We have a rental firm that lets out shuttles to hot-spring towns and resorts. They want a seven-seat electric cart that follows a guide wire buried in the road, with RFID markers along the route, and can also be driven by hand. Many riders are elderly and the drivers change every week, so it'll get knocked about, left outside all year (-10 to 40 °C) and repaired by whoever is on shift. Count on 100 a year. It carries seven people of 75 kg, does 19 km/h by hand and about 12 on the wire, climbs and holds on a short 20 degree ramp when full, and covers 30 km between overnight charges from a single-phase 200 V socket. The drive is 72 V and 3.5 kW, like the rest of their fleet.

It has to fit 4.5 m parking bays and 1.5 m gates and turn inside a 5 m radius. The floor can't be more than 300 mm up, and it should weigh 610 kg empty. Expect 51 N m on the steering wheel, 500 N on the brake pedal, 1,500 N from one foot where people climb in, and 600 N on whatever they hold on to. Riders in every row must be able to stop it, and the driver must always be able to take over the steering. Keep the rain off them. Number plates front and rear are 330 by 165 mm, bolts 210 apart.

Aim for ¥3 million to build each one, and no more than ¥10 million for all the special tooling. We're a welding and machining shop. Our lathe takes nothing longer than 300 mm, and our panel router nothing longer than 1.5 m.

The designer's answer:

**Seven seats between a bay and a gate**

Four rows of two would be easy to board. At 780 mm from row to row, though, the fourth row makes the cart 4.74 m long, too much for the bay. Two rows, with four people abreast at 340 mm each, need a 1,360 mm cushion. Armrests, side clearance and steps add 334 mm, so that cart is 1.69 m wide and misses the gate. I choose three rows of 2, 2 and 3 on identical 1,020 mm cushions. The cart comes out at 3.96 by 1.354 m. The price is a back row with only 340 mm a person.

**A low floor over a high axle**

The battery pack is 270 mm high. Under the floor, with 115 mm of ground clearance, it would put the floor at 385 mm. It goes under the second seat instead, with the charger under the first and the traction electronics under the third. The mat's surface is then 260 mm up.

Straight rails over the rear axle would also lift the floor. Mine run low, at 135 to 215 mm, and step up on posts behind the third row's feet to 460 to 540 mm. They are 80 x 50 x 4 box tube in S355. About 1,000 kg spread over the 3.06 m between the spring mounts gives 9,810 x 3.06 / 8 = 3.75 kN m. Over 41 cm³ for the two rails, that is 91 MPa standing, against 355 at yield. Potholes, and fatigue at the welded steps, are still to be worked out. Sawn tube and laser-cut plate, welded in a jig, suit this shop and need little tooling.

**Getting a full cart up the ramp**

I reckon with 690 kg of cart, my present estimate, and 525 kg of people. On 20 degrees the wheels need 1,215 x 9.81 x sin 20° x 0.2475 = 1,009 N m, and rolling drag brings that to about 1,040.

At 3,250 rpm the motor has to turn 495 mm tyres at 19 km/h, which fixes the ratio near 16:1. One spur pair with a 15-tooth, module 2 pinion would need a gear 474 mm across, nearly the tyre's diameter. Two stages, 15:62 and 17:65, give 15.8:1. The motor's 70 N m peak becomes 70 x 15.8 x 0.95 = 1,050 N m at the axle, so the ramp takes everything it has. Its continuous 10.3 N m gives 155 N m, good for a slope of about 4%.

The final gear's teeth carry 1,050 / 0.0813 = 12.9 kN. A simple beam estimate puts 610 MPa at the pinion's tooth roots, so the gears are case-hardened 16MnCr5. The middle shaft's bearing beside the motor takes about 7.9 kN from this mesh. That is above a 6204 ball bearing's static rating of about 6.6 kN, so this shaft runs in NJ204 rollers, rated at 22 kN.

The case is two A356 sand castings with 2 degrees of draft, milled at the joint and seats. Die-casting dies would eat the tooling budget. The half-shafts are 630 and 458 mm long, and the lathe takes 300. Each is therefore a 42CrMo4 bar between two turned stubs, butt-welded, then hardened and ground as one.

**A rear axle that can roll**

Mounting the motor on the frame would need jointed drive shafts. Mounting it on a rigid axle costs unsprung weight but saves the joints. Two separately pivoted links bolted rigidly to that axle would twist it whenever the cart rolled. Mine meet in one ball bush, 450 mm ahead of the axle, and a lateral rod keeps the axle in line. The axle can then rise about 37 mm or roll 5 degrees without twisting the gear case.

**Front wheels that follow a wire**

A front beam axle is cheaper, but a bump under one wheel tilts both and disturbs the steering. I use double wishbones of bent 22 x 3 tube, with welded sleeves and replaceable polyurethane bushes.

The rack moves 71 mm each way. At full lock the inner wheel turns about 51 degrees on its kingpin and the outer about 44. The outer wheel then runs on a 4.5 m radius, and the bumper's corner sweeps about 4.8 m.

The driver turns one pinion and the steering motor the other, through a clutch that opens without current. The motor's 27 N m peak gives 27 / 0.0075 = 3.6 kN at the rack. I estimate 3 kN to turn the wheels with the cart standing, near straight ahead. Near full lock the steering arm loses leverage, so guided steering there needs the cart rolling.

**Stopping from any row**

Stop buttons sit on the dashboard and on the backs of the first two seats, in reach of the rows behind. They are wired in series with a switch in the charging inlet. Opening any of them cuts traction. A pressure unit then brakes all four discs through two separate circuits, and the parking brake closes once the cart stands. Meanwhile a delay relay on the control board keeps the steering motor on the wire for 3 s. Turning the wheel or hitting the dashboard button frees the steering at once.

By foot, 500 N at 4.2:1 on a 19 mm cylinder gives 74 bar. The spring-applied brake on the motor holds 75 x 15.8 = 1,185 N m at the axle, against the 1,009 needed.

**Skins that take knocks**

An injection mould for a cowl 1.2 m wide could use up the tooling budget alone. Cowls, quarter panels and seat pedestals are vacuum-formed ABS, and the dashboard is formed PP. The bumpers are hollow, rotationally moulded PP with a flat for the plate. The front cowl comes off with four screws, and so does the front bumper.

The roof is almost 2.9 m long, too long to trim on the router as a formed skin. It is a double-walled HDPE rotational moulding. Between its middle and the end bows it grows or shrinks 6.4 mm over 35 K. Its screws therefore clamp sleeves with 6.5 mm of play all round, and soft bushes on the two middle bows keep it centred.

**Bought units, cables and hoses**

Motor, controller, differential, dampers, calipers, wheels, camera and sensors are bought. So are the two chocks, which lie loose in the luggage basket and are not in the program. The 50 mm² traction cables carry 57 A continuously. The main harness is tied along the right-hand rail, and the brake pipe is clipped along the left one. Hose is used from the fluid reservoir and where the wheels move. The motor cables hang in a bight so that the axle can rise and roll.

**Building and mending it**

The frame is welded and painted first. Steering gear, front corners and the bench-built rear axle follow, then seat frames and electrics, windscreen, rear body, wiring, front cowl, dashboard, cushions, roof and wheels. For service, a cushion lifts off its pegs and four screws free the lid below. That lid is a touch guard, not a step.

**Check against the brief**

The ramp, still untested, the costs, charging in frost, the open strength sums and the rental firm's answer on weight hold up the release.

- Seven people, 525 kg: seats met; three abreast is tight. The full load uses about 32 of the rear dampers' 42 mm of bump stroke, so the ride is to be tested, and stiffer rear springs fitted if it bottoms.
- 72 V, 3.5 kW: met by the motor. 19 km/h: 3,250 / 15.8 x 60 x 1.555 m gives 19.2 km/h, but a laden tyre rolls smaller, so the controller may have to weaken the field; to be tested. 12 km/h on the wire: within the drive's reach; guidance to be tested.
- 20 degree ramp: holding met, if both rear wheels grip. If one slips, that brake alone lets the cart roll. The control board therefore has the pressure unit hold all four discs while the cart stands with its key on, and the driver turns the key off only once the two chocks from the luggage basket are in place; to be tested. Climbing has about 1% in hand and is to be tested; if the cart stalls, it needs a motor with more peak torque.
- 30 km: the pack's 5.5 kWh allows 184 Wh a kilometre; to be tested on hills. Charging at 1 kW takes about six hours: met above freezing. Below it lithium-ion cells mustn't be charged, so the pack needs a heater, which isn't in the model yet.
- Bay, gate, turning and floor: met at 3.96 m of 4.5, 1.354 m of 1.5, 4.8 m of 5 and 260 mm of 300.
- 610 kg: missed, at an estimated 690 kg, 13% over. No cheap change sheds 80 kg, so I ask the rental firm: will 690 do?
- Steering wheel, 51 N m: 6.8 kN at the rack, roughly 450 MPa in its teeth. Even tempered C45 yields at about 430 MPa in this size, so the rack is tempered 42CrMo4, which yields at about 750. The pinion's teeth are slimmer at the root, and still to be worked out. To be tested.
- Brake pedal, 500 N: met, about 32 MPa in the pedal at the push rod, where S355 yields at 355.
- Step, 1,500 N: met by the screws. At the outer edge, one M8 screw alone would carry 7.8 kN, or 213 MPa; class 8.8 yields at 640. Its 10 mm of thread in the aluminium sees 7,800 / (π x 8 x 10 / 2) = 62 MPa of shear, of about 100. A foot at the very end of the step bends the profile's 3 mm walls hardest; to be tested.
- Handrail, 600 N: a pull at the middle would put 250 MPa in a 25 x 4 post of S355. A pull at the end would also bend the post's foot sideways and bring it to about 345 MPa, close to yield, unless the armrests shared it. The post is therefore 32 x 4 tube: 345 MPa x 1.21 cm³ / 2.20 cm³ = 190 MPa. It lands on an 8 mm plate behind the seat ring, low enough to pass 5 mm under the cushion. Both pulls, and the plate's weld to the ring's 2 mm wall, are to be tested. The armrests, which riders also hold, are still to be worked out for 600 N.
- Stop in every row: provided; the reach from the outer rear seats is to be tested. Driver takeover: provided; to be tested. Without the delay relay, nothing would steer after a stop in a bend until the driver did; after the dashboard button that is still so. Its 3 s outlast a stop from 12 km/h if the cart slows by at least 3.33 / 3 = 1.1 m/s²; to be tested.
- Rain: roof, windscreen and side curtains alone would let driving rain in from behind. A clear roll-up curtain closes the back. From the last roof bow, down behind the rear backrest to the tail cowl, it has 1,720 - 685 = 1,035 mm to cover, between pillars 1,086 mm apart; it is 1,100 long and 1,250 wide, and its side flaps tie round the pillars. It hangs ahead of the high stop lamp, which its roll would otherwise hide. How tight its edges are in driving rain is to be tested.
- -10 to 40 °C: the roof has play for 35 K either side of the temperature it is fitted at, so fitting it near 25 °C covers -10 to 60 °C; its heating in full sun and the electronics are to be tested. Against rust the frame is only painted; the insides of its tubes need wax.
- Number plates: met, 330 x 165 mm with bolts 210 apart.
- ¥3 million a cart and ¥10 million of tooling: not costed; both are to be priced at 100 carts a year. Formed and rotationally moulded skins, sand castings and welded tube serve both.
- Tight spots: at full roll I estimate 9 mm between the rear tyres and the pillar beam's bolts, and 17 mm of spare motor cable. Both are to be checked on the first cart.

design.py (build123d, millimetres) builds the pieces and their assembly, and ends with product, the parts list, where each made piece names the folder of its shop programs. Its other words: bodies: what moves as one, the first standing still; joins: how the copies of a body hold; joints: a tree, each at 0 in the pose drawn; stops: copies that meet at the end of a range; loops: pins that close a linkage; couples: gears, screws, belts and cables; followers: pushed along until they touch; rolls: how it runs on the floor; springs: their two ends; order: each copy with the way it comes from, and how far; show: about six seconds of the product at work; along: threaded on before the wire is fixed; bends: pressed aside as the other moves; carries: the load of its use; yearly: how many are made in a year; spec: the ratings, loads, sizes and flows of such a product; drives: what moves each axis; tools: tool points with their payload; unit: two parts of one bought reducer or screw; harnesses: wires and cables with their ends, holds and runs, cut to length; tolerances: datums, sizes and fits that matter, by piece. Part 1 of 7:

FILE: design.py
"""Seven-seat guided electric cart. The nose points to -y, the driver sits at +x, the origin lies on the road under the front axle."""

from contextlib import contextmanager
from functools import cache
from math import acos, asin, atan2, cos, degrees, hypot, pi, radians, sin, sqrt, tan

from build123d import *


X, Y, Z = Vector(1, 0, 0), Vector(0, 1, 0), Vector(0, 0, 1)
SIDES = (1, -1)  # left, right
TIGHT, SEATED, SLIDING = 0.01, 0.02, 0.02  # a journal over its bearing's bore, k5; a seat under its outer ring, N7, or over it, H7

# Wheels
WHEELBASE, FRONT_TRACK, REAR_TRACK = 2940, 965, 975
TYRE_D, TYRE_W, RIM_D, RIM_W, WHEEL_OFFSET = 495, 190, 305, 152, 25  # 190/50-12 on a 12 x 6J rim
AXLE_Z = TYRE_D / 2
STUD_CIRCLE, HUB_PILOT, HUB_FLANGE, NUT_SEAT = 101.6, 60, 12, 14
STUD_PITCH, STUD_KNURL, NUT_CONE = 1.25, 12.5, 21  # M12 x 1.25 wheel studs, and nuts with a 60 degree cone
DISC_D, DISC_T, DISC_AT, DISC_BORE, DISC_CIRCLE = 190, 4.8, -52, 56, 73  # DISC_AT is measured from the wheel's face
CALIPER_AT, CALIPER_BOLTS = -70, [(70, 52), (70, -52)]
HUB_BACK, HUB_SHOULDERS, FRONT_NUT, REAR_NUT, SPLIT_PIN_AT, NUT_THREAD = -60, (-37, -9), 11, 18, 16, 23  # the last two are measured from a hub nut's face

# Frame
FLOOR_Z, SHEET, FLOOR_X, FLOOR_FRONT, FLOOR_REAR = 255, 2, 573, 345, 2630
DECK_Z = FLOOR_Z + SHEET
BOX, BOX_WALL = 40, 2.5  # the square tube of sills, bearers and ties
RAIL_X, RAIL_W, RAIL_H, RAIL_WALL, RAIL_Z, RAIL_END = 300, 50, 80, 4, 175, 2450
RAIL_START = FLOOR_FRONT + RAIL_W
NOSE_X, NOSE_H, BULKHEAD_Y, PLATE = 70, 120, 125, 5
SHELF_Z, TOE_LEAN, SCUTTLE_Y = 592, 20, -150
UNDER_SHELF, UNDER_SCUTTLE = SHELF_Z - SHEET, SHELF_Z - SHEET - BOX
KICK_Z, TAIL_Y, TAIL_END, RISER_H = 540, 3055, 3190, 25
TAIL_BEAM_Z = KICK_Z + RISER_H  # the underside of the rear pillars' beam
EDGE_BREAK = 0.3  # on cut edges that a hand meets
LUG_DROP, EYE_W, ACCESS_HOLE = 25, 30, 14
BEARER_SLEEVE, BEAM_SLEEVE, SLEEVE_WALL = 14, 16, 2.5  # round M8 and M10 bolts

# Front suspension and steering
KINGPIN_X, KINGPIN_LEAN, CASTER = FRONT_TRACK / 2 - 90, 12, 5  # a scrub radius of 37 and a trail of 22
WISHBONE_L, WISHBONE_X, WISHBONE_Z = 213, (126, 108), (AXLE_Z - 80, AXLE_Z + 80)  # lower, upper
SLEEVE_D, BUSH_D, BUSH_FLANGE, CRUSH_D, CRUSH_WALL, PIVOT_HOLE = 30, 24, 2.8, 18, 2.8, 12.5
PIVOT_W, KINGPIN_H, KINGPIN_D, WEB_T, WEB_HALF, YOKE_T, SHIM = 50, 90, 40, 12, 34, 10, 1
LONG_PIVOT, FORK = 2 * (BULKHEAD_Y - SHIM), KINGPIN_H / 2 + SHIM  # FORK: from a kingpin's middle to the knuckle's lugs
HOOP = [(6, -85), (71, -85, 45), (245, 0, 45), (71, 85, 45), (6, 85)]  # the wishbone's tube
HOOP_D, DAMPER_EAR = 22, (148, 39)
DAMPER_L, FRONT_STROKE, REAR_STROKE, SPRING_SEAT, SPRING_L, SPRING_D, SPRING_WIRE = 270, 28, 42, 45, 195, 62, (10, 9)
TOWER_Z, TOWER_FORK = 508, EYE_W + 0.2  # the welded lugs leave room for their scatter and paint; the bolt draws them onto the damper's sleeve
ARM_L, ARM_T, ACKERMANN, BALL_RISE = 100, 15, 12, 18  # at full lock the wheels stand at 51 and 44 degrees: a radius of 4.5 m
RACK_Y, RACK_D, RACK_HALF, RACK_BALL, RACK_TRAVEL, RACK_PITCH_LINE, RACK_GAPS = -84, 25, 156, 195, 71, 8.5, 55
PINION_M, PINION_TEETH, PINION_SHIFT, PINION_TIP, PINION_FACE = 1.5, 10, 0.45, 18.9, (-12, 12)  # the tips are turned back to a land of 0.6
PINION_X = 9 * pi * PINION_M
PINION_OFFSET = RACK_PITCH_LINE + PINION_M * (PINION_TEETH / 2 + PINION_SHIFT)
HOUSING_HALF, HOUSING_TOP, HOUSING_BACK, HOUSING_FRONT, RACK_BRACKET_T = 75, 42, 40, -28, 6
RACK_BUSH_D, TOOTH_WAY, PINION_ROOM, NEEDLE_SEAT = 36, (24, 10.6), 26, (18, -24.5, -12.5)  # HK1212
SLIPPER_D, SLIPPER_SPRING, SLIPPER_SCREWS = 20, (11, 1.8, 13), [(s * x, z) for s in SIDES for x, z in ((22, 0), (56, 22))]
HOUSING_SCREWS, CAP_SCREWS = [(s * 14, z) for s in SIDES for z in (-12, 28)], [(23, 0), (-23, 0)]
COLUMN_RAKE, COLUMN_FOOT, COLUMN_L, SHAFT_D = 39, Vector(240, 180, 667), 460, 15
SHAFT_FLATS, FLATS_L, PINCH_BOLT, PINCH_GROOVE = 12, 30, (8.3, 36), (4, 10)  # double-D shaft ends; the pinch bolt from its joint's middle; its groove's floor and width
MILLED_FLATS, COLUMN_FLOAT = SHAFT_FLATS - 0.1, 0.6  # across a shaft's flats, so that it enters any bought hub; the column shaft's end play
COLUMN_POST, COLUMN_SEAT, COLUMN_T = (290, 145), 55, 10  # COLUMN_SEAT: from the upper joint to the plate that carries the column
COLUMN_BOLTS, STEERING_WHEEL_D = [(0, 37), (0, -37)], 370

# Rear axle
LINK_Y, LINK_H, LINK_KNEE, LINK_SPREAD, LINK_BOLTS = 2490, 60, 2825, 48, (2890, 2950)
TONGUE_T, BALL_BUSH_D, GUSSET_T, AXLE_ROLL = 20, 32, 4, 5
LATERAL_ENDS = [Vector(x, TAIL_END - BOX - LUG_DROP, AXLE_Z) for x in (-RAIL_X, 235)]  # on the frame, on the axle
REAR_EYE = (3010, 170)
CASE_X, MOTOR_RISE = -110, 45
FIRST_M, FIRST_TEETH, FIRST_SHIFT, FINAL_M, FINAL_TEETH = 2, (15, 62), 0.4, 2.5, (17, 65)
MIDDLE_AT = FINAL_M * sum(FINAL_TEETH) / 2
INPUT_AT = MIDDLE_AT + FIRST_M * sum(FIRST_TEETH) / 2
RATIO = FIRST_TEETH[1] / FIRST_TEETH[0] * FINAL_TEETH[1] / FINAL_TEETH[0]
CASE_R, CASE_NOSE_R, CASE_WALL, CASE_DEPTH, COVER_DEPTH, CASE_FACE, COVER_FACE, LUG_H = 99, 66, 7, 32, 46, 98, 74, 25
CASE_BOLTS = [(-105, 0), (251, 0), *((x, s * y) for s in SIDES for x, y in ((-52, 91), (55, 97), (135, 82), (210, 65)))]
CASE_DOWELS, DOWEL_D, DOWEL_SLIP = [(5, 104), (172, -74)], 8, 8.03  # the dowels are pressed into the case, and slip into the cover
TUBE_D, TUBE_SPIGOT, TUBE_CIRCLE, FLANGE_T, RING_CIRCLE, AXLE_SEAL_D, END_FLOAT = 50, 5, 86, 10, 118, 42, 0.2
BELL_AT, BELL_H, BELL_CIRCLE, MOTOR_D, MOTOR_L, MOTOR_CIRCLE, BRAKE_CIRCLE = 58, 28, 76, 170, 200, 150, 145
AXLE_END = REAR_TRACK / 2 + WHEEL_OFFSET - 88  # where the tubes end
HALF_SHAFT_D, JOURNAL_D, PILOT_D, NECK_D, NECK_L = 30, 25, 24.98, 21.1, 11  # the necks give the hob room
SPLINE_M, SPLINE_TEETH, SPLINE_L, SPLINE_PLAY = 0.8, 29, 34, 0.1
WHEEL_BEARING, SHAFT_END = (-80, -65), 11  # from a rear wheel's face
CIRCLIP_GROOVE = (55, WHEEL_BEARING[1], WHEEL_BEARING[1] + 2.15)  # DIN 472, 52 x 2

# Body
PANEL, TAIL_WALL, BEZEL_WALL, ROTO_WALL, ROTO_EDGE, RIVET_HOLE, PAD_T = 3, 2.7, 1.6, 3.5, 8, 6, 2
COWL_PROFILE = [(-342, 380), (220, 380), (220, 770), (-250, 670, 100), (-312, 610, 100)]
COWL_BOW, COWL_X, COWL_DRAFT, COWL_HEM, BONNET_STEP = 4500, 600, 3, 425, 10
WING_TOP, WING_END = [(165, 564), (105, 634, 100), (35, 670, 150), (-60, 678, 150), (-145, 650, 30), (-158, 650)], 144
FRONT_ARCH = [(165, 581), (-10, 590, 300), (-115, 569, 250), (-192, 520, 250), (-256, 452, 80), (-268, 400)]
COWL_EDGE, COWL_EDGE_Z = [(0, -187), (630, -167)], WING_TOP[-1][1]  # under the windscreen
LAMP_POCKET, LAMP_FLOOR = [(288, 597, 14), (350, 532, 14), (488, 562, 14), (494, 632, 14), (334, 635, 14)], -240
HEADLAMP_AT, FRONT_SIGNAL_AT = (384, 590), (457, 602)
AIMING_SCREWS = [(s * 20, -20) for s in SIDES]  # they stand through the cowl behind a headlamp, and key it
COWL_SCREWS, COWL_SCREW_Y = (-420, -140, 140, 420), -205
BUMPER_BACK, BUMPER_NOSE, BUMPER_CREASE, BUMPER_BOLTS = -346, -470, 335, [(x, 330) for x in (-225, -135, 135, 225)]
QUARTER_X, QUARTER_RIM, QUARTER_HEM = 576, 495, 259
QUARTER = [(2345, 150), (3355, 150), (3350, 378, 50), (3222, 520, 200), (3118, 692, 60), (2846, 696, 40), (2795, 568, 40), (2358, 568, 45)]
REAR_ARCH = [(2640, 200), (3320, 200), (3285, 290, 200), (3150, 515, 280), (2945, 578, 280), (2745, 525, 230), (2655, 385, 230)]
QUARTER_SCREWS = [(2450, 290), (2580, 290), (TAIL_Y, 630), (3300, 306)]
REAR_BUMPER_X, STAY_BOLT = QUARTER_RIM - 3, (QUARTER_SCREWS[3][0], 350)
TAIL_PROFILE = [(2800, 380), (3235, 380), (3225, 545, 80), (3125, 676, 80), (2800, 693)]
TAIL_POD = [(252, 535, 30), (345, 430, 30), (512, 478, 30), (532, 608, 30), (381, 603, 60)]
TAIL_HEM = [(0, 300), (600, 300), (600, 484), (340, 410, 30), (278, 457, 30), (0, 457)]
TAIL_X, POD_Y, TAIL_LAMP_AT, REAR_SIGNAL_AT, TAIL_SCREWS = 541, 3242, (369, 523), (470, 543), (-380, -130, 130, 380)
REAR_BUMPER_Y, REAR_BUMPER_Z, REAR_BUMPER_BOLTS = 3400, 378, [(x, 320) for x in (-370, -150, 150, 370)]
BUMPER_GROOVES, BUMPER_VENTS, CORNER_BOLTS = range(-456, 457, 38), [(s * 462, 3362) for s in SIDES], [(y, 234) for y in (3325, 3362)]
REFLECTOR_AT, BUFFER_AT, REVERSE_LAMP_AT, PLATE_LAMP_Z = (394, 310), (296, 310), (206, 292), 355
NUMBER_PLATE, PLATE_BOLTS, FRONT_PLATE_Z, REAR_PLATE_Z = (330, 165), 210, 359, 315  # Japanese medium plate; heights of the bolts
STEP_X, STEP_Z, STEP_BOLTS = 677, 235, (480, 720, 1060, 1340, 1630, 1910, 2250, 2490)
DASH_PROFILE = [(-89, 540), (296, 540), (290, 642, 60), (190, 806, 45), (-36, 806, 32), (-81, 705, 60)]
DASH_X, DASH_DRAFT, DASH_SCREWS, CUP_HOLDERS = 528, 3, [(s * 541, y) for s in SIDES for y in (-20, 180)], [(-440, 105), (-345, 105), (440, 105)]
SIDE_SIGNAL_AT, MIRROR_AT = (184, 663), (105, 755)
DASH_TOP, HATCH_T, HATCH_SCREWS = DASH_PROFILE[3][1], 1.5, [(s * 124, t * 40) for s in SIDES for t in SIDES]  # hatches lie over the control board and the brake fluid

# Seats; sizes along the cart are measured from a cushion's front edge
ROWS, SITTERS = (730, 1510, 2375), (2, 2, 3)
CUSHION, BACKREST, WIDE_BACKREST = (1020, 410, 105, 75, 40), (350, 200, 62, 45, 28), (1016, 235, 70, 50, 30)  # width, depth, thickness, corner, edge
BOARD_T, BOARD_INSET, COVER_T = 15, 8, 1
RING_X, RING_Y, RING_TUBE = 513, (5, 385), 25
SEAT_Z = KICK_Z + RING_TUBE
LID_T, LID_SCREW_X = 2, 380
CUSHION_Z = SEAT_Z + LID_T
PEDESTAL = [(18, DECK_Z), (236, DECK_Z), (244, 412, 35), (372, 462, 70), (381, 600), (1, 600)]
STAND_X, STAND_T, SPACER_D, STAND_BOLTS = 420, 5, 20, [(s * 392, y) for s in SIDES for y in (65, 185)]
CABLE_HOLE, STOP_HOLE, EARTH_HOLE, INLET_AT, INLET_D = (348, 125), (-25, 510), (-260, 125), (-230, 420), 40
VENTS = [(s * x, z) for s in SIDES for x in range(80, 201, 40) for z in (300, STOP_HOLE[1])]  # in a pedestal's back
BACK_BAR, BACK_LEAN, BACKREST_X, BACKREST_SCREWS = (539, 950), 10, 275, 100
HANDRAIL_FOOT, HANDRAIL_TOP, HANDRAIL_D = (483, 835), (591, 1056), 25
ARMREST_T, ARMREST_EDGE, ARMREST_BOLTS, PEG_X = 28, 10, (215, 260), 300
ARMREST_BUSH, BUSH_HEAD, ARMREST_LUG_T, LUG_BOLT = 12, 2, 8, (478, 785)
ARMREST = [(178, 536, 15), (288, 536, 20), (522, 850, 30), (517, 900, 20), (170, 895, 85)], [(210, 625, 15), (298, 625, 25), (476, 866, 22), (204, 862, 52)]
REAR_ARMREST = [(196, 536, 15), (400, 536, 20), (515, 830, 60), (470, 900, 50), (185, 900, 70), (130, 780, 90)], [(212, 615, 18), (388, 615, 20), (477, 826, 26), (452, 866, 18), (207, 866, 36), (166, 777, 56)]
REAR_BAR, STRAP_X, STRAP_SCREWS, CARRIER_BOLTS = (2925, 785), 160, (100, 238), (800, 1040)
BACKREST_HOLES, WIDE_BACKREST_HOLES = [(s * BACKREST_SCREWS, 0) for s in SIDES], [(s * STRAP_X, v - sum(STRAP_SCREWS) / 2) for s in SIDES for v in STRAP_SCREWS]
BASKET_X, BASKET_Y, BASKET_Z, BASKET_PITCH = 460, (3085, 3478), (778, 966), 67
PROP_Y, PROP_X, PROP_FOOT_X, PROP_Z, CARRIER_BAR_X, LEG_BOLTS = 3350, 157, 268, 455, 314, [(22, 0), (-22, 0)]

# Windscreen and roof
SCREEN_RAKE, SCREEN_FOOT, SCREEN_H, CROSSBAR_AT, GLASS_T = 25, (0, -126, 700), 1018, 530, 4
PILLAR_X, PILLAR, REAR_PILLAR, PILLAR_TOP, FOOT_T, FOOT_BOLTS = 543, (40, 60), (30, 70), 1635, 6, (483, 518)
ROOF_X, ROOF_EDGE = 600, 11
ROOF_SECTION = [(ROOF_X + 6, -125), (ROOF_X - 8, -12, 52), (400, 1, 250), (350, -9, 80)]
ROOF_TOP = [(250, 1560), (280, 1686, 135), (490, 1780, 600), (850, 1837, 2000), (1750, 1837, 10000), (3128, 1805, 130), (3160, 1660)]
ROOF_UNDER = [(200, PILLAR_TOP), (378, PILLAR_TOP, 40), (480, 1690, 400), (850, 1765, 2000), (1750, 1765, 6000), (3250, 1733)]
ROOF_TUBE, BOW, BOW_Y, ROOF_BOLT_X, BOW_SCREWS = 25, (40, 20), (595, 1300, 2150, 2960), 470, [(25, 0), (-25, 0)]
ROOF_SLEEVE, ROOF_FLOAT, KISS_OFFS = 12, 6.5, range(1100, 2600, 480)  # 35 K move the roof by 6.4 at the end bows
ROOF_VENT_X, ROOF_VENT_Y = 450, 385
ROLL_D, ROLL_X, ROLL_DROP, ROLL_Y, ROLL_STRAPS = 96, 594, 72, (520, 3010), (640, 1120, 1560, 2020, 2460, 2860)
REAR_ROLL_D, REAR_ROLL_X, REAR_ROLL_AT, REAR_ROLL_SCREWS = 44, 505, (-50, -46), [(s * x, 0) for s in SIDES for x in (140, 420)]  # REAR_ROLL_AT is measured from the middle of the last bow's top
QUARTER_SCREEN_X, WIPER_AT, WIPER_SWEEP = 553, 950, 170
SASH_L, SASH_WALL, CAP_SCREW_X = 978, 2, (-35, 8)  # CAP_SCREW_X is measured from a pillar's inner face
SASH_SCREWS = [(SASH_L / 2 + 210 * k, -14) for k in range(-2, 3)]
CAMERA_DIP, LENS_X, HOOD_L = 10, 140, 54  # the camera looks this far below the horizon
PILLAR_HOLE_X, PILLAR_EXIT = -556, (955, -30)  # the windscreen's leads run up the right-hand pillar

# Pedals: x, and the height up the toe board
BRAKE_X, PEDAL_PIVOT, PUSH_ROD_AT, PEDAL_TRAVEL, CHANNEL_T, ACCELERATOR_AT = 170, (305, 52), 250, 26, 4, (50, 215)
MASTER_L, ROD_HOLE, RESERVOIR_AT, RESERVOIR_SCREWS, FLUID_HOLES = 118, 24, (155, 85), [(-22, -46), (22, -46)], [(148, 196), (172, 196)]

# Electrics: the middle of each unit's base, and its screws from there
BATTERY_AT, BATTERY_FEET = (0, ROWS[1] + 125, DECK_Z + PANEL), [(x, y) for x in (-345, 345) for y in (-60, 60)]
CHARGER_AT, CHARGER_FEET = (0, ROWS[0] + 125, DECK_Z + PANEL), [(x, y) for x in (-150, 150) for y in (-25, 25)]
CONTROLLER_AT, CONTROLLER_FEET = (-60, 2492, DECK_Z), [(x, y) for x in (-105, 105) for y in (-92, 92)]
CONTACTOR_AT, CONTACTOR_FEET = (170, 2440, DECK_Z), [(0, -42), (0, 42)]
CONVERTER_AT, CONVERTER_FEET = (-430, 2492, DECK_Z), [(0, -92), (0, 92)]
BRAKE_UNIT_AT, BRAKE_UNIT_FEET = (0, 225, FLOOR_Z), [(s * NOSE_X, 0) for s in SIDES]
BOARD_AT, BOARD_SIZE, BOARD_HOLES, PCB_T, STANDOFF_H = (-130, 60), (190, 100), [(x, y) for x in (-89, 0, 89) for y in (-30, 30)], 1.6, 10
MOUNT_H = 6
GUIDE_BOLTS, READER_SCREWS, BRACKET_BOLTS, HORN_AT = [(s * 25, 160) for s in SIDES], [(s * 65, 185) for s in SIDES], [(s * 45, z) for s in SIDES for z in (312, 348)], (-150, 440)


# ---------------------------------------------------------------- sketches and features

ADD, CUT, KEEP = Mode.ADD, Mode.SUBTRACT, Mode.INTERSECT


def side(x=0):
    """The plane at x for a sketch in y and z; it extrudes toward +x."""
    return Plane.YZ.offset(x)


def across(y=0):
    """The plane at y for a sketch in x and z; it extrudes toward the nose."""
    return Plane.XZ.offset(-y)


def level(z=0):
    return Plane.XY.offset(z)


def on(at, z=Z, x=None):
    """A place whose z axis points along z."""
    return Plane(origin=Vector(at), x_dir=x, z_dir=z).location


def spot(place, *point):
    return (place * Pos(*point)).position


def aim(place, *way):
    return spot(place, *(way or (0, 0, 1))) - place.position


def in_side_view(point):
    return point.Y, point.Z


def leaning(angle):
    """Upward, and back by this angle."""
    return Vector(0, sin(radians(angle)), cos(radians(angle)))


def circle_of(d, count, start=45):
    return [(d / 2 * cos(radians(start + 360 * k / count)), d / 2 * sin(radians(start + 360 * k / count))) for k in range(count)]


def oblong(u0, u1, v0, v1, r=0):
    return [(u0, v0, r), (u1, v0, r), (u1, v1, r), (u0, v1, r)]


def both_halves(half):
    """An outline that is symmetric about u = 0, from its right half."""
    half = [c for c in half if c[0]]
    return half + [(-c[0], *c[1:]) for c in reversed(half)]


def route(points, radii, closed=False):
    """Straights between the points, rounded at each by its radius."""
    points, stops = [Vector(p) for p in points], []
    for k, (p, r) in enumerate(zip(points, radii)):
        if not r:
            stops.append((p, None, p))
            continue
        back, ahead = (points[k - 1] - p).normalized(), (points[(k + 1) % len(points)] - p).normalized()
        half = acos(back.dot(ahead)) / 2
        stops.append((p + back * (r / tan(half)), p + (back + ahead).normalized() * (r / sin(half) - r), p + ahead * (r / tan(half))))
    edges = []
    for k, (start, middle, end) in enumerate(stops):
        if middle is not None:
            edges.append(Edge.make_three_point_arc(start, middle, end))
        if closed or k + 1 < len(stops):
            edges.append(Edge.make_line(end, stops[(k + 1) % len(stops)][0]))
    return Wire(edges)


def line(corners, closed=False):
    """A flat line through corners (u, v) or (u, v, radius)."""
    return route([c[:2] for c in corners], [sum(c[2:]) for c in corners], closed)


def anticlockwise(corners):
    return corners if sum(a[0] * b[1] - a[1] * b[0] for a, b in zip(corners, corners[1:] + corners[:1])) > 0 else corners[::-1]


def outline(corners):
    return Face(line(anticlockwise(corners), closed=True))


def beside(corners, gap, closed=False):
    """The corners of the line that runs gap to the left of this one."""
    moved = []
    for k, c in enumerate(corners):
        p = Vector(c[:2])
        before, after = (p - Vector(corners[k - 1][:2])).normalized(), (Vector(corners[(k + 1) % len(corners)][:2]) - p).normalized()
        if not closed:
            before, after = after if k == 0 else before, before if k + 1 == len(corners) else after
        q = p + Z.cross(before + after) * (gap / (1 + before.dot(after)))
        moved.append((q.X, q.Y, sum(c[2:]) and max(c[2] - (gap if before.cross(after).Z > 0 else -gap), 0)))
    return moved


def inset(corners, gap):
    return beside(anticlockwise(corners), gap, closed=True)


def folded(corners, t):
    """The section of a sheet t thick that lies to the left of a line, bent at its corners to an inner radius of 1.5 t."""
    middle = [(u, v, 2 * t * (0 < k < len(corners) - 1)) for k, (u, v, _) in enumerate(beside(corners, t / 2))]
    return beside(middle, -t / 2) + beside(middle, t / 2)[::-1]


def along(corners, y):
    """The place at y on a straight of a line in the side view; its z axis points up from the line."""
    a, b = next((a, b) for a, b in zip(corners, corners[1:]) if a[0] <= y <= b[0])
    slope = (b[1] - a[1]) / (b[0] - a[0])
    return on((0, y, a[1] + slope * (y - a[0])), (0, -slope, 1), X)


def prism(corners, plane, depth, mode=ADD, taper=0):
    extrude(plane * outline(corners), depth, mode=mode, taper=taper)


def block(x0, x1, y0, y1, z0, z1, r=0, mode=ADD):
    prism(oblong(x0, x1, y0, y1, r), level(z0), z1 - z0, mode)


def pegs(plane, points, d, depth, mode=ADD):
    """Round bosses that stand on a plane; a negative depth goes down from it."""
    add([Solid.make_cylinder(d / 2, abs(depth), Plane(plane.from_local_coords((u, v, min(depth, 0))), plane.x_dir, plane.z_dir)) for u, v in points], mode=mode)


def holes(plane, points, d, depth):
    pegs(plane, points, d, depth, CUT)


def spun(corners, mode=ADD, at=(0, 0, 0)):
    """Revolves corners (radius, z) about the z axis through at."""
    revolve(Pos(at) * (Plane.XZ * outline(corners)), Axis(at, Z), mode=mode)


def swept(section, path, normal, mode=ADD):
    """Sweeps a section along a path; the section's u lies along normal."""
    sweep(Plane(path @ 0, normal, path % 0) * section, path, mode=mode)


def stepped(*steps, edge=0.5):
    """The corners of a shaft from steps (diameter, from, to), chamfered where the diameter falls."""
    corners = []
    for k, (d, z0, z1) in enumerate(steps):
        r = d / 2
        corners += [(r - edge, z0), (r, z0 + edge)] if k == 0 or steps[k - 1][0] < d - 2 * edge else [(r, z0)]
        corners += [(r, z1 - edge), (r - edge, z1)] if k + 1 == len(steps) or steps[k + 1][0] < d - 2 * edge else [(r, z1)]
    return [(0, steps[0][1]), *corners, (0, steps[-1][2])]


def bored(*steps, edge=0.5):
    """The corners of a through bore from steps (diameter, from, to), with a lead-in at each mouth."""
    corners = [(d / 2, z) for d, z0, z1 in steps for z in (z0, z1)]
    (r0, z0), (r1, z1) = corners[0], corners[-1]
    return [(0, z0), (r0 + edge, z0), (r0, z0 + edge), *corners[1:-1], (r1, z1 - edge), (r1 + edge, z1), (0, z1)]


def box_section(w, h, wall):
    corners = oblong(-w / 2, w / 2, -h / 2, h / 2, 1.5 * wall)
    return Face(line(corners, True), [line(inset(corners, wall), True)])


def round_section(d, wall=0):
    return Face(Wire.make_circle(d / 2), [Wire.make_circle(d / 2 - wall)] if wall else [])


def gear_section(module, teeth, shift=0, backlash=0.15, tip_d=0):
    """Involute teeth of 20 degrees, one of them on the u axis."""
    pitch, angle = module * teeth / 2, radians(20)
    base, root, tip = pitch * cos(angle), pitch - module * (1.25 - shift), tip_d / 2 or pitch + module * (1 + shift)
    half = (module * (pi / 2 + 2 * shift * tan(angle)) - backlash) / (2 * pitch) + tan(angle) - angle
    low, edges = max(base, root), []

    def flank(r, k, hand):
        roll = acos(min(base / r, 1))
        turn = 2 * pi * k / teeth + hand * (half - tan(roll) + roll)
        return Vector(r * cos(turn), r * sin(turn))

    for k in range(teeth):
        for hand in SIDES:
            edges.append(Edge.make_three_point_arc(*(flank(r, k, hand) for r in (low, 0.6 * low + 0.4 * tip, tip))))
            if root < low:
                edges.append(Edge.make_line(flank(root, k, hand), flank(low, k, hand)))
        edges += [Edge.make_line(flank(tip, k, -1), flank(tip, k, 1)), Edge.make_line(flank(root, k, 1), flank(root, k + 1, -1))]
    return Face(Wire(edges))


def toothed(module, teeth, span, shift=0, turn=0, tip_d=0):
    extrude(Pos(Z=span[0]) * Rot(Z=turn) * gear_section(module, teeth, shift, tip_d=tip_d), span[1] - span[0], dir=Z)


CENTRE = [(0, 0)]


def plate(corners, t, *drilled, windows=(), plane=Plane.XY):
    """A flat piece on a plane; each of drilled is (diameter, points)."""
    with BuildPart() as p:
        prism(corners, plane, t)
        for window in windows:
            prism(window, plane, t, CUT)
        for d, points in drilled:
            holes(plane, points, d, t)
    return p.part


def beam(plane, w, h, wall, length, *drilled):
    """A box tube that stands on a plane; each of drilled is (plane, points, diameter, depth)."""
    with BuildPart() as p:
        extrude(plane * box_section(w, h, wall), length)
        for hole in drilled:
            holes(*hole)
    return p.part


def one_wall(plane, depth, points, d):
    """Holes for screws that clamp a tube's far wall; their heads pass through the near one."""
    return (plane, points, ACCESS_HOLE, depth / 2), (plane, points, d, depth)


def tube(d, wall, length, *drilled):
    """A round tube along z, or a bar if wall is 0."""
    with BuildPart() as p:
        extrude(round_section(d, wall), length)
        for hole in drilled:
            holes(*hole)
    return p.part


def bent(section, path, normal, *drilled):
    with BuildPart() as p:
        swept(section, path, normal)
        for hole in drilled:
            holes(*hole)
    return p.part


def turned(outside, inside=None, *drilled):
    with BuildPart() as p:
        spun(outside)
        if inside:
            spun(inside, CUT)
        for hole in drilled:
            holes(*hole)
    return p.part


def bracket(corners, t, width, *drilled):
    """A strip folded along a line in the side view, centred on x = 0."""
    with BuildPart() as p:
        prism(folded(corners, t), side(-width / 2), width)
        for hole in drilled:
            holes(*hole)
    return p.part


def mirrored(part):
    with BuildPart() as p:
        add(part)
        mirror(about=Plane.YZ, mode=Mode.REPLACE)
    return p.part


# ---------------------------------------------------------------- the list of pieces

PIECES = {}
BLACK, WHITE, TRIM = "#1b1c1e paint", "#f2f3f0 paint", "#222428 plastic"
FRAME = ("mild steel S235", BLACK)
STRONG = ("structural steel S355", BLACK)
PILLARS = ("mild steel S235", WHITE)
PLATED = ("mild steel S235", "zinc steel")
TOUGH = ("alloy steel 42CrMo4", "steel")
GEAR_STEEL = ("case-hardening steel 16MnCr5", "steel")


def listed(**entry):
    """Enters the piece that a make_ function builds in the product's list."""

    def enter(make):
        folder = make.__name__.removeprefix("make_")
        PIECES[folder.replace("_", " ").capitalize()] = entry if "bought" in entry else {"folder": folder, **entry}
        return make

    return enter


def made(material, finish, **more):
    return listed(material=material, finish=finish, **more)


def bought(name, material, finish, grams, *threads, **more):
    return listed(bought=name, material=material, finish=finish, grams=grams, **({"threads": [t for group in threads for t in group]} if threads else {}), **more)


PITCH = {3: 0.5, 5: 0.8, 6: 1, 8: 1.25, 10: 1.5, 12: 1.75, 14: 1.5, 16: 2, 22: 1.5, 40: 1.5}


def threads(plane, points, d, depth, male=False, pitch=0):
    return [{"male": male, "d": d, "pitch": pitch or PITCH[d], "from": plane.from_local_coords((u, v, 0)), "to": plane.from_local_coords((u, v, depth))} for u, v in points]


# ---------------------------------------------------------------- body panels, drawn on the cart's own grid

# Each *_form(wall) is the solid that lies wall inside a panel's outer face.
COWL_SIDE = Plane(Pos(X=COWL_X) * Rot(Z=-COWL_DRAFT) * side().location)
BOW_CENTRE = Vector(0, COWL_PROFILE[0][0] + COWL_BOW, 0)
COWL_FIXINGS = [Pos(BOW_CENTRE) * Rot(Z=degrees(asin(x / COWL_BOW))) * Pos(-BOW_CENTRE) * along(COWL_PROFILE[3:1:-1], COWL_SCREW_Y) for x in COWL_SCREWS]


def flank_edges(part, keep):
    """The edges of a solid's flat faces toward left and right that keep() accepts."""
    flanks = [f for f in part.faces().filter_by(GeomType.PLANE) if abs(f.normal_at().X) > 0.95]
    return [e for f in flanks for e in f.edges() if keep(e.center())]


def creases(part, hollow=False):
    """A solid's sharp outside edges, or its sharp hollow ones."""
    normals = {}
    for face in part.faces():
        for edge in face.edges():
            normals.setdefault(edge, []).append(face.normal_at(edge @ 0.5))
    return [e for e, n in normals.items() if n[0].get_angle(n[-1]) > 3 and part.is_inside(e @ 0.5 + (n[0] - n[1]).normalized() * 0.3) == hollow]


def blended(body, bosses, wall, edge=ROTO_EDGE):
    """A rotational moulding with rounded edges, and bosses that are rounded and blended into it."""
    with BuildPart() as p:
        for solid in (body, *bosses):
            add(solid.fillet(edge - wall, creases(solid)))
        if bosses:
            fillet(creases(p.part, hollow=True), 2 + wall)
    return p.part


def grooves(places, length, depth, wall):
    """Shallow round grooves along the y axes of places on a moulding's face."""
    r, end = ROTO_EDGE + wall, length / 2 + wall / 3
    cutter = turned([(0, -end - 5), (r - 3, -end - 5), (r, -end), (r, end), (r - 3, end + 5), (0, end + 5)])
    add([place * Pos(Z=ROTO_EDGE - depth) * Rot(X=90) * Rot(Z=90) * cutter for place in places], mode=CUT)


def cowl_shell(depth, half_width, corner):
    with BuildPart() as p:
        revolve((side() * outline(inset(COWL_PROFILE, depth))).rotate(Axis(BOW_CENTRE, Z), -10), Axis(BOW_CENTRE, Z), 20)
        prism(both_halves([(half_width + y * tan(radians(COWL_DRAFT)), y) for y in (-400, 180)]), level(400), 500, KEEP)
        fillet(flank_edges(p.part, lambda c: c.Z > 401 and c.Y < 179), corner)
    return p.part


@cache
def cowl_form(wall):
    """The apron with its wings, the bonnet standing proud of it above a ledge, and the two lamp pockets."""
    ledge = both_halves([(228, 586, 30), (328, 511, 25), (505, 570, 60), (610, 760), (610, 1600)])
    with BuildPart() as p:
        add(cowl_shell(wall, COWL_X - 30 - wall, 35 - wall))
        extrude(Pos(Z=39) * (across(0.7 * wall - 350) * outline(inset(ledge, 0.73 * wall))), 950, dir=(0, 1, -1.3), mode=KEEP)
        fillet(p.edges(Select.NEW), 10 - wall)
        add(cowl_shell(wall + BONNET_STEP, COWL_X - wall, 38 - wall))
        fillet(creases(p.part, hollow=True), 5 + wall)
        for s in SIDES:
            prism(inset([(s * x, z, r) for x, z, r in LAMP_POCKET], -0.93 * wall), across(LAMP_FLOOR + wall), 120, CUT, taper=-4)
            fillet(p.edges(Select.NEW), 9 - wall)
        fillet(p.edges().filter_by_position(Axis.Y, LAMP_FLOOR + wall - 0.001, LAMP_FLOOR + wall + 0.001), 4 + wall)
    return p.part


@made("ABS", WHITE)
def make_front_cowl():
    with BuildPart() as offcut:
        for corners in (WING_TOP + [(-158, 820), (165, 820)], FRONT_ARCH + [(165, 400)]):
            prism(corners, COWL_SIDE.offset(-90), 130)
        prism([*COWL_EDGE, (630, -157), (530, -152), (530, 300), (0, 300)], level(COWL_EDGE_Z), 200)
        block(0, 700, WING_END, 300, 390, 800)
        mirror(about=Plane.YZ)
    with BuildPart() as p:
        add(cowl_form(0))
        add(cowl_form(PANEL), mode=CUT)
        split(bisect_by=level(COWL_HEM))
        add(offcut.part, mode=CUT)
        holes(across(LAMP_FLOOR), [(s * x, z) for s in SIDES for x, z in (HEADLAMP_AT, FRONT_SIGNAL_AT)], 12.5, -PANEL)
        holes(across(LAMP_FLOOR), both_halves(shifted(AIMING_SCREWS, HEADLAMP_AT)), 8.5, -PANEL)
        for place in COWL_FIXINGS:
            holes(Plane(place).offset(1), CENTRE, 5.5, -6)
    return p.part


BUMPER_REAR = both_halves([(269, BUMPER_BACK, 200), (420, -318, 200), (540, -283, 100), (700, -283), (700, 0)])


@cache
def front_bumper_form(wall):
    nose = [(572, -230), (560, -398, 130), (0, -478, 2600), (-560, -398, 130), (-572, -230)]
    section = [(222, -126), (226, -22, 28), (335, 2, 90), (398, -6, 42), (402, -126)]  # height, distance ahead of the nose line
    with BuildPart() as p:
        swept(outline([(z, -d, r) for z, d, r in inset(section, wall)]), line(nose), Z)
        prism(inset(both_halves([(255, 384, 20), (320, 430)]), -wall), across(-300), 200, CUT)
        prism(inset(BUMPER_REAR, -wall), level(200), 250, CUT)
    with BuildPart() as plinth:  # of the number plate
        prism(inset(oblong(-160, 160, 290, 372, 14), wall), across(-420), -420 - BUMPER_NOSE - wall, taper=2)
    with BuildPart() as creased:
        add(blended(p.part, [plinth.part], wall))
        for s in SIDES:
            at = 0.5 + s * BUMPER_CREASE / line(nose).length
            path = line([(z, -d, r) for z, d, r in beside(section, ROTO_EDGE - 2)])
            swept(round_section(2 * (ROTO_EDGE + wall)), Plane(line(nose) @ at, Z, line(nose) % at) * path, line(nose) % at, CUT)
    return creased.part


@made("PP", "#2a2d33 plastic")
def make_front_bumper():
    with BuildPart() as p:
        add(front_bumper_form(0))
        add(front_bumper_form(ROTO_WALL), mode=CUT)
        holes(across(BUMPER_BACK), BUMPER_BOLTS, 9, ROTO_WALL)
        holes(across(BUMPER_NOSE), [(s * PLATE_BOLTS / 2, FRONT_PLATE_Z) for s in SIDES], 9, -ROTO_WALL)
    return p.part


def rear_tyre_room(wall):
    with BuildPart() as p:
        for s in SIDES:
            pegs(side(s * (402 - wall)), [(WHEELBASE, AXLE_Z)], TYRE_D + 2 * (24 + wall), s * 200)
    return p.part


@cache
def rear_bumper_form(wall):
    back = TAIL_END + PLATE
    section = [(back, 203, 10), (REAR_BUMPER_Y, 210, 20), (REAR_BUMPER_Y, REAR_BUMPER_Z, 14), (3295, REAR_BUMPER_Z, 100), (3224, 386, 12), (3221, 470, 12), (back, 471, 10)]
    tread = [(3207, 340, 10), (3325, 340, 10), (3320, 398, 10), (3207, 412, 10)]
    spans = (section, -REAR_BUMPER_X, REAR_BUMPER_X), (tread, -460, -340), (tread, -215, 215), (tread, 340, 460)
    body, *treads = (plate(inset(corners, wall), x1 - x0 - 2 * wall, plane=side(x0 + wall)) for corners, x0, x1 in spans)
    with BuildPart() as relieved:
        add(body)
        add(rear_tyre_room(wall), mode=CUT)
    with BuildPart() as p:
        add(blended(relieved.part, treads, wall))
        grooves([along(section[5:3:-1], 3222) * Pos(x, 4) for x in BUMPER_GROOVES], 22, 2.5, wall)
    return p.part


@made("PP", "#2a2d33 plastic")
def make_rear_bumper():
    with BuildPart() as p:
        add(rear_bumper_form(0))
        add(rear_bumper_form(ROTO_WALL), mode=CUT)
        holes(across(TAIL_END + PLATE), REAR_BUMPER_BOLTS, 9, -ROTO_WALL)
        holes(across(REAR_BUMPER_Y), [(s * x, z) for s in SIDES for x, z in (BUFFER_AT, REFLECTOR_AT)], 9, ROTO_WALL)
        holes(across(REAR_BUMPER_Y), [(s * PLATE_BOLTS / 2, REAR_PLATE_Z) for s in SIDES], 9, ROTO_WALL)
        holes(across(REAR_BUMPER_Y), [REVERSE_LAMP_AT, (0, PLATE_LAMP_Z)], 12, 250)
        holes(side(-REAR_BUMPER_X), [STAY_BOLT, *CORNER_BOLTS], 9, 2 * REAR_BUMPER_X)
        holes(level(REAR_BUMPER_Z), BUMPER_VENTS, RIVET_HOLE, -ROTO_WALL)
        holes(level(REAR_BUMPER_Z), [(s * PROP_FOOT_X + x, PROP_Y) for s in SIDES for x in (-30, 30)], 9, -ROTO_WALL)
    return p.part


@made("rubber EPDM", "#2a2d33 plastic")
def make_bumper_corner():
    """Carries the bumper on under the tail of a quarter panel; z points outward, x back from the front screw."""
    first, middle = CORNER_BOLTS[0]
    with BuildPart() as p:
        prism(oblong(-25, REAR_BUMPER_Y - 8 - first, middle + 1 - QUARTER_HEM, QUARTER_HEM - 1 - middle, 12), level(), QUARTER_X - REAR_BUMPER_X, taper=1)
        fillet(p.faces().sort_by(Axis.Z)[-1].edges(), ROTO_EDGE)
        holes(level(), shifted(CORNER_BOLTS, (-first, -middle)), 6.6, 6)
        holes(level(6), shifted(CORNER_BOLTS, (-first, -middle)), 12, 90)
    return p.part


@cache
def quarter_form(wall):
    with BuildPart() as p:
        prism(inset(QUARTER, wall), side(QUARTER_RIM - 20), QUARTER_X - QUARTER_RIM + 20 - wall, taper=3)
        fillet([e for e in p.faces().sort_by(Axis.X)[-1].edges() if e.center().Z > 170], 24 - wall)
    return p.part


QUARTER_REBATE = oblong(2330, 3330, 465, 720)  # here the rim is cut back for the seat and the tail cowl
PILLAR_NOTCH = oblong(TAIL_Y - 43, TAIL_Y + 43, 655, 740, 10)


@made("ABS", WHITE)
def make_left_quarter_panel():
    with BuildPart() as p:
        add(quarter_form(0))
        add(quarter_form(PANEL), mode=CUT)
        block(QUARTER_RIM, 600, 2300, 3400, QUARTER_HEM, 800, mode=KEEP)
        prism(QUARTER_REBATE, side(QUARTER_RIM), TAIL_X + 4 - QUARTER_RIM, CUT)
        for opening in (REAR_ARCH, PILLAR_NOTCH):
            prism(opening, side(QUARTER_RIM), 100, CUT)
        holes(side(QUARTER_X), QUARTER_SCREWS, 5.5, -PANEL)
    return p.part


@made("ABS", WHITE)
def make_right_quarter_panel():
    return mirrored(make_left_quarter_panel())


TAIL_FIXING = along(TAIL_PROFILE[:2:-1], TAIL_Y)


@cache
def tail_form(wall):
    with BuildPart() as p:
        prism(inset(TAIL_PROFILE, wall), side(-580), 1160)
        for s in SIDES:
            pod = [(s * x, z, r) for x, z, r in TAIL_POD]
            prism(inset(pod, 0.92 * wall), across(POD_Y + 6 - wall), 110, taper=-5)
            prism(inset(pod, 11 - 0.47 * wall), across(POD_Y + 8 - wall), 8, CUT, taper=40)
        fillet(creases(p.part), 6 - wall)
        fillet(creases(p.part, hollow=True), 3 + wall)
    return p.part


@made("ABS", WHITE)
def make_tail_cowl():
    with BuildPart() as p:
        add(tail_form(0))
        add(tail_form(TAIL_WALL), mode=CUT)
        block(-TAIL_X, TAIL_X, 2855, 3300, 400, 689.7, mode=KEEP)
        prism(both_halves(TAIL_HEM), across(3300), 150, CUT)
        holes(across(POD_Y), [(s * x, z) for s in SIDES for x, z in (TAIL_LAMP_AT, REAR_SIGNAL_AT)], 12.5, PANEL)
        holes(Plane(TAIL_FIXING), [(x, 0) for x in TAIL_SCREWS], 5.5, -PANEL)
    return p.part


def under_roof(gap=0):
    return beside(ROOF_UNDER, gap) + [(3250, 1400), (200, 1400)]


@cache
def roof_form(wall):
    """A crowned top with raised shoulders, swept from nose to tail, over an underside that follows the frame."""
    section = both_halves(ROOF_SECTION)
    section.insert(len(section) // 2, (0, 2, 6000))
    with BuildPart() as p:
        swept(outline([(x, -z, r) for x, z, r in inset(section, wall)]), side() * line(ROOF_TOP), X)
        prism(under_roof(wall), side(-700), 1400, CUT)
    with BuildPart() as skins:
        add(blended(p.part, [], wall, ROOF_EDGE))
        tip = [(0, 5), (22, 5), (17.6, 0)] if wall else [(0, 0), (14, 0, 8)]
        cone = turned([*tip, (44 + wall, -80), (0, -80)])  # in the lining; the melt bridges from its tip to the top, and props it
        add([along(ROOF_TOP, y) * Pos(Z=-7.2) * cone for y in KISS_OFFS], mode=CUT)
        fillet([e for e in skins.edges(Select.NEW) if e.length > 200], ROOF_EDGE - wall)
    return skins.part


BOWS = [along(ROOF_UNDER, y) for y in BOW_Y]
ROOF_VENTS = [along(ROOF_TOP, ROOF_VENT_Y) * Rot(Z=-90 * s) * along(ROOF_SECTION[::-1], ROOF_VENT_X) for s in SIDES]


@made("HDPE", "#f2f3f0 plastic")
def make_roof():
    """Double-walled, as no router here can trim a formed skin so long"""
    with BuildPart() as p:
        add(roof_form(0))
        add(roof_form(ROTO_WALL), mode=CUT)
        for place in BOWS:
            holes(Plane(place), [(s * ROOF_BOLT_X, 0) for s in SIDES], 9, ROTO_WALL)
        for place in ROOF_VENTS:
            holes(Plane(place), CENTRE, RIVET_HOLE, -ROTO_WALL)
    return p.part


COLUMN_UP = leaning(COLUMN_RAKE)
DASH_FACE = along(DASH_PROFILE[3:1:-1], 238)
CONTROL_PANEL_X, PANEL_PEG, KEY_X, DASH_STOP_X, DASH_SEAM_X = 20, (50, 0), 150, 360, -130
DASH_COVER, COVER_RIVETS = DASH_FACE * Pos(X=-395), [(s * 65, t * 42) for s in SIDES for t in SIDES]
HATCHES, HATCH_OPENING = [Pos(x, BOARD_AT[1], DASH_TOP) for x in (BOARD_AT[0], RESERVOIR_AT[0])], oblong(-110, 110, -60, 60, 15)


def dash_side(s, y, z):
    return on((s * (DASH_X - (z - SHELF_Z) * tan(radians(DASH_DRAFT))), y, z), (s, 0, tan(radians(DASH_DRAFT))), Y * s)


@cache
def dash_form(wall):
    with BuildPart() as p:
        prism(inset(DASH_PROFILE, wall), side(-600), 1200)
        prism(both_halves([(dash_side(1, 0, z).position.X - wall, z) for z in (560, 900)]), across(400), 600, KEEP)
        fillet(flank_edges(p.part, lambda c: c.Z > 561), 25 - wall)
        for x, y in CUP_HOLDERS:
            spun([(0, -40 - wall), (33 + wall, -40 - wall, 6 + wall), (37 + wall, 5), (0, 5)], CUT, (x, y, DASH_TOP))
        fillet(p.faces().filter_by(GeomType.PLANE).sort_by(Axis.Z)[-1].inner_wires().edges(), 7 - wall)
        grooves([DASH_FACE * Pos(X=DASH_SEAM_X)], 130, 1.5, wall)
        block(-600, 600, -130, 340, 550, SHELF_Z + PANEL - wall)
        fillet(p.faces().filter_by(Plane.XY).sort_by(Axis.Z)[1].inner_wires().edges(), 3 + wall)
    return p.part


@made("PP", TRIM)
def make_dashboard():
    with BuildPart() as p:
        add(dash_form(0))
        add(dash_form(PANEL), mode=CUT)
        block(-DASH_X - 22, DASH_X + 22, -92, 300, 500, 900, mode=KEEP)
        holes(level(SHELF_Z), DASH_SCREWS, 5.5, PANEL)
        for hatch in HATCHES:
            prism(HATCH_OPENING, Plane(hatch), -PANEL, CUT)
            holes(Plane(hatch), HATCH_SCREWS, 9, -PANEL)
        holes(Plane(COLUMN_FOOT, X, COLUMN_UP), CENTRE, 40, 150)
        holes(Plane(DASH_FACE), [(CONTROL_PANEL_X, 0), (KEY_X, 0)], 12.5, -PANEL)
        holes(Plane(DASH_FACE), shifted([PANEL_PEG], (CONTROL_PANEL_X, 0)), 5.5, -PANEL)
        holes(Plane(DASH_FACE), [(DASH_STOP_X, 0)], 22.5, -PANEL)
        holes(Plane(DASH_COVER), COVER_RIVETS, RIVET_HOLE, -PANEL)
        for s in SIDES:
            for y, z in (SIDE_SIGNAL_AT, MIRROR_AT):
                holes(Plane(dash_side(s, y, z)), CENTRE, 12.5, -2 * PANEL)
    return p.part


HATCH_EDGE, GASKET_SQUEEZE = oblong(-136, 136, -70, 70, 14), 0.3


@made("aluminium 5052-H32", "#222428 paint")
def make_hatch():
    return plate(HATCH_EDGE, HATCH_T, (6.6, HATCH_SCREWS))


@made("rubber EPDM", "black rubber")
def make_hatch_gasket():
    return plate(HATCH_EDGE, PAD_T, (6.6, HATCH_SCREWS), windows=[HATCH_OPENING])


@made("ABS", "#303236 plastic")
def make_dash_cover():
    return plate(oblong(-80, 80, -57, 57, 10), LID_T, (RIVET_HOLE + 0.5, COVER_RIVETS))


STEP_SECTION = [(0, -20), (STEP_X - FLOOR_X, -20, 16), (STEP_X - FLOOR_X, 20, 16), (0, 20)]
STEP_ROOM = [(6, -17, 2), (STEP_X - FLOOR_X - 3, -17, 13), (STEP_X - FLOOR_X - 3, 17, 13), (6, 17, 2), (6, 8, 1), (12, 8, 2), (12, -8, 2), (6, -8, 1)]  # with a rib for the screws
STEP_MIDDLE, STEP_L = (STEP_BOLTS[0] + STEP_BOLTS[-1]) / 2, 2230


@made("aluminium 6063-T6", "#33353a paint")
def make_side_step():
    with BuildPart() as p:
        prism(STEP_SECTION, across(STEP_L / 2), STEP_L)
        for x in range(12, 85, 14):  # tread ribs
            prism(oblong(x - 3, x + 3, 19, 22), across(STEP_L / 2), STEP_L)
        prism(STEP_ROOM, across(STEP_L / 2), STEP_L, CUT)
        holes(side(), [(y - STEP_MIDDLE, 0) for y in STEP_BOLTS], 8, 12)
    return p.part


@made("ASA", TRIM)
def make_step_cap():
    with BuildPart() as p:
        prism(STEP_SECTION, level(), 28, taper=8)
        prism(inset(STEP_ROOM, 0.15), level(-15), 15)
    return p.part


@made("aluminium 5052-H32", WHITE)
def make_number_plate():
    w, h = NUMBER_PLATE
    return plate(oblong(-w / 2, w / 2, 25 - h, 25, 10), 1.2, (6.6, [(s * PLATE_BOLTS / 2, 0) for s in SIDES]))


@made("rubber", "#2b2c2e plastic")
def make_floor_mat():
    return plate(oblong(-FLOOR_X + 4, FLOOR_X - 4, FLOOR_FRONT + 4, 2344, 5), 3, windows=[oblong(-458, 458, y + 12, y + 239, 50) for y in ROWS[:2]])


@made("aluminium 6063-T6", "aluminium")
def make_mat_strip():
    return plate(oblong(-10, 10, 0, 1400), 2)


# ---------------------------------------------------------------- windscreen, pillars and roof frame

SCREEN = on(SCREEN_FOOT, X.cross(leaning(SCREEN_RAKE)), X)  # x across, y up the glass, z out of it
PILLAR_BACK = -18  # from the glass to the middle of a front pillar
HEADER_AT = (SCREEN_H - 18, -28)
TRACK_BACK = PILLAR_BACK - PILLAR[1] / 2
UNDER_BOWS = beside(ROOF_UNDER[1:], -BOW[1] - ROOF_TUBE / 2)
RAIL_NOSE = along(UNDER_BOWS, 400)
RAIL_LINE = [in_side_view(spot(RAIL_NOSE, 0, -38, 0)), *UNDER_BOWS[1:-1], in_side_view(along(UNDER_BOWS, TAIL_Y + 35).position)]
RAIL_FRONT_BOLTS = [in_side_view(spot(RAIL_NOSE, 0, v, 0)) for v in (-20, 12)]
RAIL_REAR_BOLTS = [in_side_view(along(UNDER_BOWS, TAIL_Y + y).position) for y in (-15, 15)]
RAIL_LUG_T = 4


@made(*PILLARS)
def make_left_front_pillar():
    with BuildPart() as p:
        extrude(Plane(spot(SCREEN, 0, -200, PILLAR_BACK), X, leaning(SCREEN_RAKE)) * box_section(*PILLAR, 2), 1400)
        block(-50, 50, -300, 500, SHELF_Z + FOOT_T, PILLAR_TOP, mode=KEEP)
        holes(side(), [in_side_view(spot(SCREEN, 0, *at)) for at in SASH_SCREWS], 3.8, -25)
        holes(Plane(SCREEN), [(CAP_SCREW_X[1] - PILLAR[0] / 2, CROSSBAR_AT)], 3.8, 25)
    return p.part


@made(*PILLARS)
def make_right_front_pillar():
    with BuildPart() as p:
        add(mirrored(make_left_front_pillar()))
        holes(side(), [in_side_view(spot(SCREEN, 0, *PILLAR_EXIT))], 16, 25)
    return p.part


@made(*PILLARS)
def make_rail_lug():
    low, high = (in_side_view(spot(SCREEN, 0, up, TRACK_BACK)) for up in (975, 1048))
    return plate([low, (426, 1598, 8), (426, high[1], 8), high], RAIL_LUG_T, (9, RAIL_FRONT_BOLTS), plane=side(-RAIL_LUG_T / 2))

@made(*PILLARS)
def make_rear_pillar():
    foot = TAIL_BEAM_Z + BOX + FOOT_T
    return beam(level(foot), *REAR_PILLAR, 2, 1730 - foot, (side(-20), [(y - TAIL_Y, z) for y, z in RAIL_REAR_BOLTS] + [(0, z) for z in CARRIER_BOLTS], BEARER_SLEEVE, 40), (side(-20), [(0, QUARTER_SCREWS[2][1])], 3.8, 40))


@made(*PILLARS)
def make_pillar_sleeve():
    return tube(BEARER_SLEEVE, SLEEVE_WALL, REAR_PILLAR[0])


def pillar_foot(width, *drilled):
    return plate(oblong(-78, width, -45, 45, 5), FOOT_T, (11, [(x - PILLAR_X, 0) for x in FOOT_BOLTS]), *drilled)


@made(*PILLARS)
def make_front_pillar_foot():
    return pillar_foot(PILLAR[0], (16, [(-PILLAR_HOLE_X - PILLAR_X, 0)]))


@made(*PILLARS)
def make_rear_pillar_foot():
    return pillar_foot(REAR_PILLAR[0] - 0.5)


@made(*PILLARS)
def make_header():
    return beam(side(-PILLAR_X), BOX, BOX, 2, 2 * PILLAR_X, *one_wall(across(BOX / 2), BOX, [(s * 40, 0) for s in SIDES], 6.6), (level(-BOX / 2), [(s * 110, 0) for s in SIDES], 3.8, 2))


SEAL_W, REST_L = 16, 45
PANE_X, LIGHT_X = PILLAR_X - SASH_WALL - 5, PILLAR_X - SASH_WALL - SEAL_W  # the glass's edge, and the sash's


@made("aluminium 6063-T6", BLACK)
def make_side_sash():
    """A channel round the side seal, 11 over the glass, with a flange that is screwed to the pillar."""
    width = SASH_WALL + SEAL_W
    with BuildPart() as p:
        prism([(0, -20), (SASH_WALL, -20), (SASH_WALL, -8), (width, -8, 1), (width, 8, 1), (0, 8)], side(-SASH_L / 2), SASH_L)
        prism(oblong(SASH_WALL, width, -6, 6), side(-SASH_L / 2), SASH_L, CUT)
        holes(across(), [(up - SASH_L / 2, z) for up, z in SASH_SCREWS], 5.5, -SASH_WALL)
    return p.part


@made(*PILLARS)
def make_glass_rest():
    return plate(oblong(-REST_L / 2, REST_L / 2, -9, 4), RAIL_LUG_T, plane=across())


@bought("toughened glass pane 1072 x 521 x 4", "glass", "clear", 5580)
def make_lower_pane():
    return plate(oblong(-PANE_X, PANE_X, 3, CROSSBAR_AT - 6, 3), GLASS_T, plane=level(-GLASS_T / 2))
